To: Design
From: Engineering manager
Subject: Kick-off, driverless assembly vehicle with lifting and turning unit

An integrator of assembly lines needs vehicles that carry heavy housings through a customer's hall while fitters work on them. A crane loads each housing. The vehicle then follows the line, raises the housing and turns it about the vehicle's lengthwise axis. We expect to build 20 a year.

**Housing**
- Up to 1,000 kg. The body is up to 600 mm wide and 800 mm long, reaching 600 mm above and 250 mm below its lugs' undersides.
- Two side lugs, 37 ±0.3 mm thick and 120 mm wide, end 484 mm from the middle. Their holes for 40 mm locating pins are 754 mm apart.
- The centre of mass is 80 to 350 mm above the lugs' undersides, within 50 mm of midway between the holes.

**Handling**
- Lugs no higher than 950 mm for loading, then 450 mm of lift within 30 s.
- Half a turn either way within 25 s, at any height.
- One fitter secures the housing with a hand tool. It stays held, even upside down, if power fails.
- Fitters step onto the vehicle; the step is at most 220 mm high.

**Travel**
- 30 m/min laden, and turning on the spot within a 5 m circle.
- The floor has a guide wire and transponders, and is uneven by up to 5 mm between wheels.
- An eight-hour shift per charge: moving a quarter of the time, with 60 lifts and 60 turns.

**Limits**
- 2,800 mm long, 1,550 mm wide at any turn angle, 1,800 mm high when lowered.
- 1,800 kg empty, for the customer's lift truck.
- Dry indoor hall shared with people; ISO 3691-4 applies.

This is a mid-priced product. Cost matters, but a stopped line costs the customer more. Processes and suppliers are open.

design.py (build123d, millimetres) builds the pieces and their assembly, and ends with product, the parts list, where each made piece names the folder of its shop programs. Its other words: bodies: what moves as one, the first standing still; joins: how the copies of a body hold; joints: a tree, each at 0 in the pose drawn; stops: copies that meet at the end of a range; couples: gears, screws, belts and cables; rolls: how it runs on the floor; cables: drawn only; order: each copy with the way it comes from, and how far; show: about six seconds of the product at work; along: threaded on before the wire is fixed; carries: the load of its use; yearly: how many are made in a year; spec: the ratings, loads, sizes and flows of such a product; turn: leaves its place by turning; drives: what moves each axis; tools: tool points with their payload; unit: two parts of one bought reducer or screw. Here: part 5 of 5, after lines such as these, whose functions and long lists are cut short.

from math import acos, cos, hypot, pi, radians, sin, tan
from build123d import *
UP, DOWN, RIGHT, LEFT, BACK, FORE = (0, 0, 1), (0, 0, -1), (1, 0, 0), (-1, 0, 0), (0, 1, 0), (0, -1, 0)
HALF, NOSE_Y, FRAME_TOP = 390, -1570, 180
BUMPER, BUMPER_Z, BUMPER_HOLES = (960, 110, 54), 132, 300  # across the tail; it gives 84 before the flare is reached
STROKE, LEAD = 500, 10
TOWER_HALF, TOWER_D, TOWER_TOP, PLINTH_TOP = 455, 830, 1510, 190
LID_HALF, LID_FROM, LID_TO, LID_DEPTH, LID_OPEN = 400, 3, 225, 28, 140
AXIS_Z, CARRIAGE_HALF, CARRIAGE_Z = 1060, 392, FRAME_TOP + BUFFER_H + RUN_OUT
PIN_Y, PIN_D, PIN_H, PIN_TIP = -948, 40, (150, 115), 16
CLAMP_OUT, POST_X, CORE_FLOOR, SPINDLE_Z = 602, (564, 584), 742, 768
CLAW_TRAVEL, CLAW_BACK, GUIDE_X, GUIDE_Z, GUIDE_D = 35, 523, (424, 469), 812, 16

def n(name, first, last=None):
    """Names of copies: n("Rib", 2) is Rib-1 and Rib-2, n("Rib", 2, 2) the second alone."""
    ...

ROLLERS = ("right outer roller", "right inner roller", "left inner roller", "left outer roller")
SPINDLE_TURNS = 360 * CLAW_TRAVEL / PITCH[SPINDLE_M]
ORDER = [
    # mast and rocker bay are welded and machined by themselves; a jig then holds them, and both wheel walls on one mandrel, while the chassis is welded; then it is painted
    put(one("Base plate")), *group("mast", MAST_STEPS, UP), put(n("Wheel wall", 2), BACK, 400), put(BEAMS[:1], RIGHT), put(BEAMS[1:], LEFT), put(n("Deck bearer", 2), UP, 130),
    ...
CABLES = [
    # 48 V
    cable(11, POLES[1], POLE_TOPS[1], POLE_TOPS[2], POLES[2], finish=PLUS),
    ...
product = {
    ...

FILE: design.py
    "drives": [
        # 3.5 Nm x 64 x 0.9 at 47 rpm: 37 m/min
        {"joint": "right wheel", "by": ["Travel gearbox-1", "Travel output-1"], "rated": 200, "peak": 400, "speed": 281, "brake": True},
        {"joint": "left wheel", "by": ["Travel gearbox-2", "Travel output-2"], "rated": 200, "peak": 400, "speed": 281, "brake": True},
        {"joint": "lift", "by": ["Lift gearbox-1", "Lift output-1"], "rated": 25000, "peak": 38000, "speed": 23, "brake": True},
        # the motor's 5.1 Nm x 200 x 0.9 are 920 of the gearbox's 1200 Nm, and x 86 / 19 x 0.9 the peak, at 1.5 rpm; the inverter gives no more
        {"joint": "turn", "by": ["Turn gearbox-1", "Turn output-1"], "rated": 2400, "peak": 3700, "speed": 9.2, "brake": True},
    ],
    "tools": [{"on": "Seat pad-1", "at": [0, PIN_Y, AXIS_Z - 150], "payload_kg": 1000}],
    "rolls": {"along": list(FORE), "wheels": [["right wheel", "Tyre-1"], ["left wheel", "Tyre-2"], *[[name, f"Castor rollers-{k + 1}"] for k, name in enumerate(ROLLERS)]]},
    "cables": CABLES,
    "carries": [{"on": n("Seat pad", 2), "newtons": 9810}],
    "order": ORDER,
    "show": [
        {"move": {"lid": -LID_OPEN, "right spindle": SPINDLE_TURNS, "left spindle": SPINDLE_TURNS}, "seconds": 1},
        {"move": {"right spindle": 0, "left spindle": 0, "lock": -90}, "seconds": 0.6},
        {"move": {"roll": 900}, "seconds": 1.4},
        {"move": {"lift": STROKE}, "seconds": 1.2},
        {"move": {"turn": 180}, "seconds": 1.6},
        {"move": {"turn": 0, "lift": 0}, "seconds": 1.4},
    ],
    "spec": {
        "grams": 1550000,
        "size": [2 * CLAMP_OUT, TOWER_D + BUMPER[1] - NOSE_Y, None], "volts": 48, "ip": 20,
        "work": [{"drive": f"{word} spindle", "by": "arm", "out": f"{word} claw", "travel": CLAW_TRAVEL, "newtons": 8000} for word in ("right", "left")],
    },
}
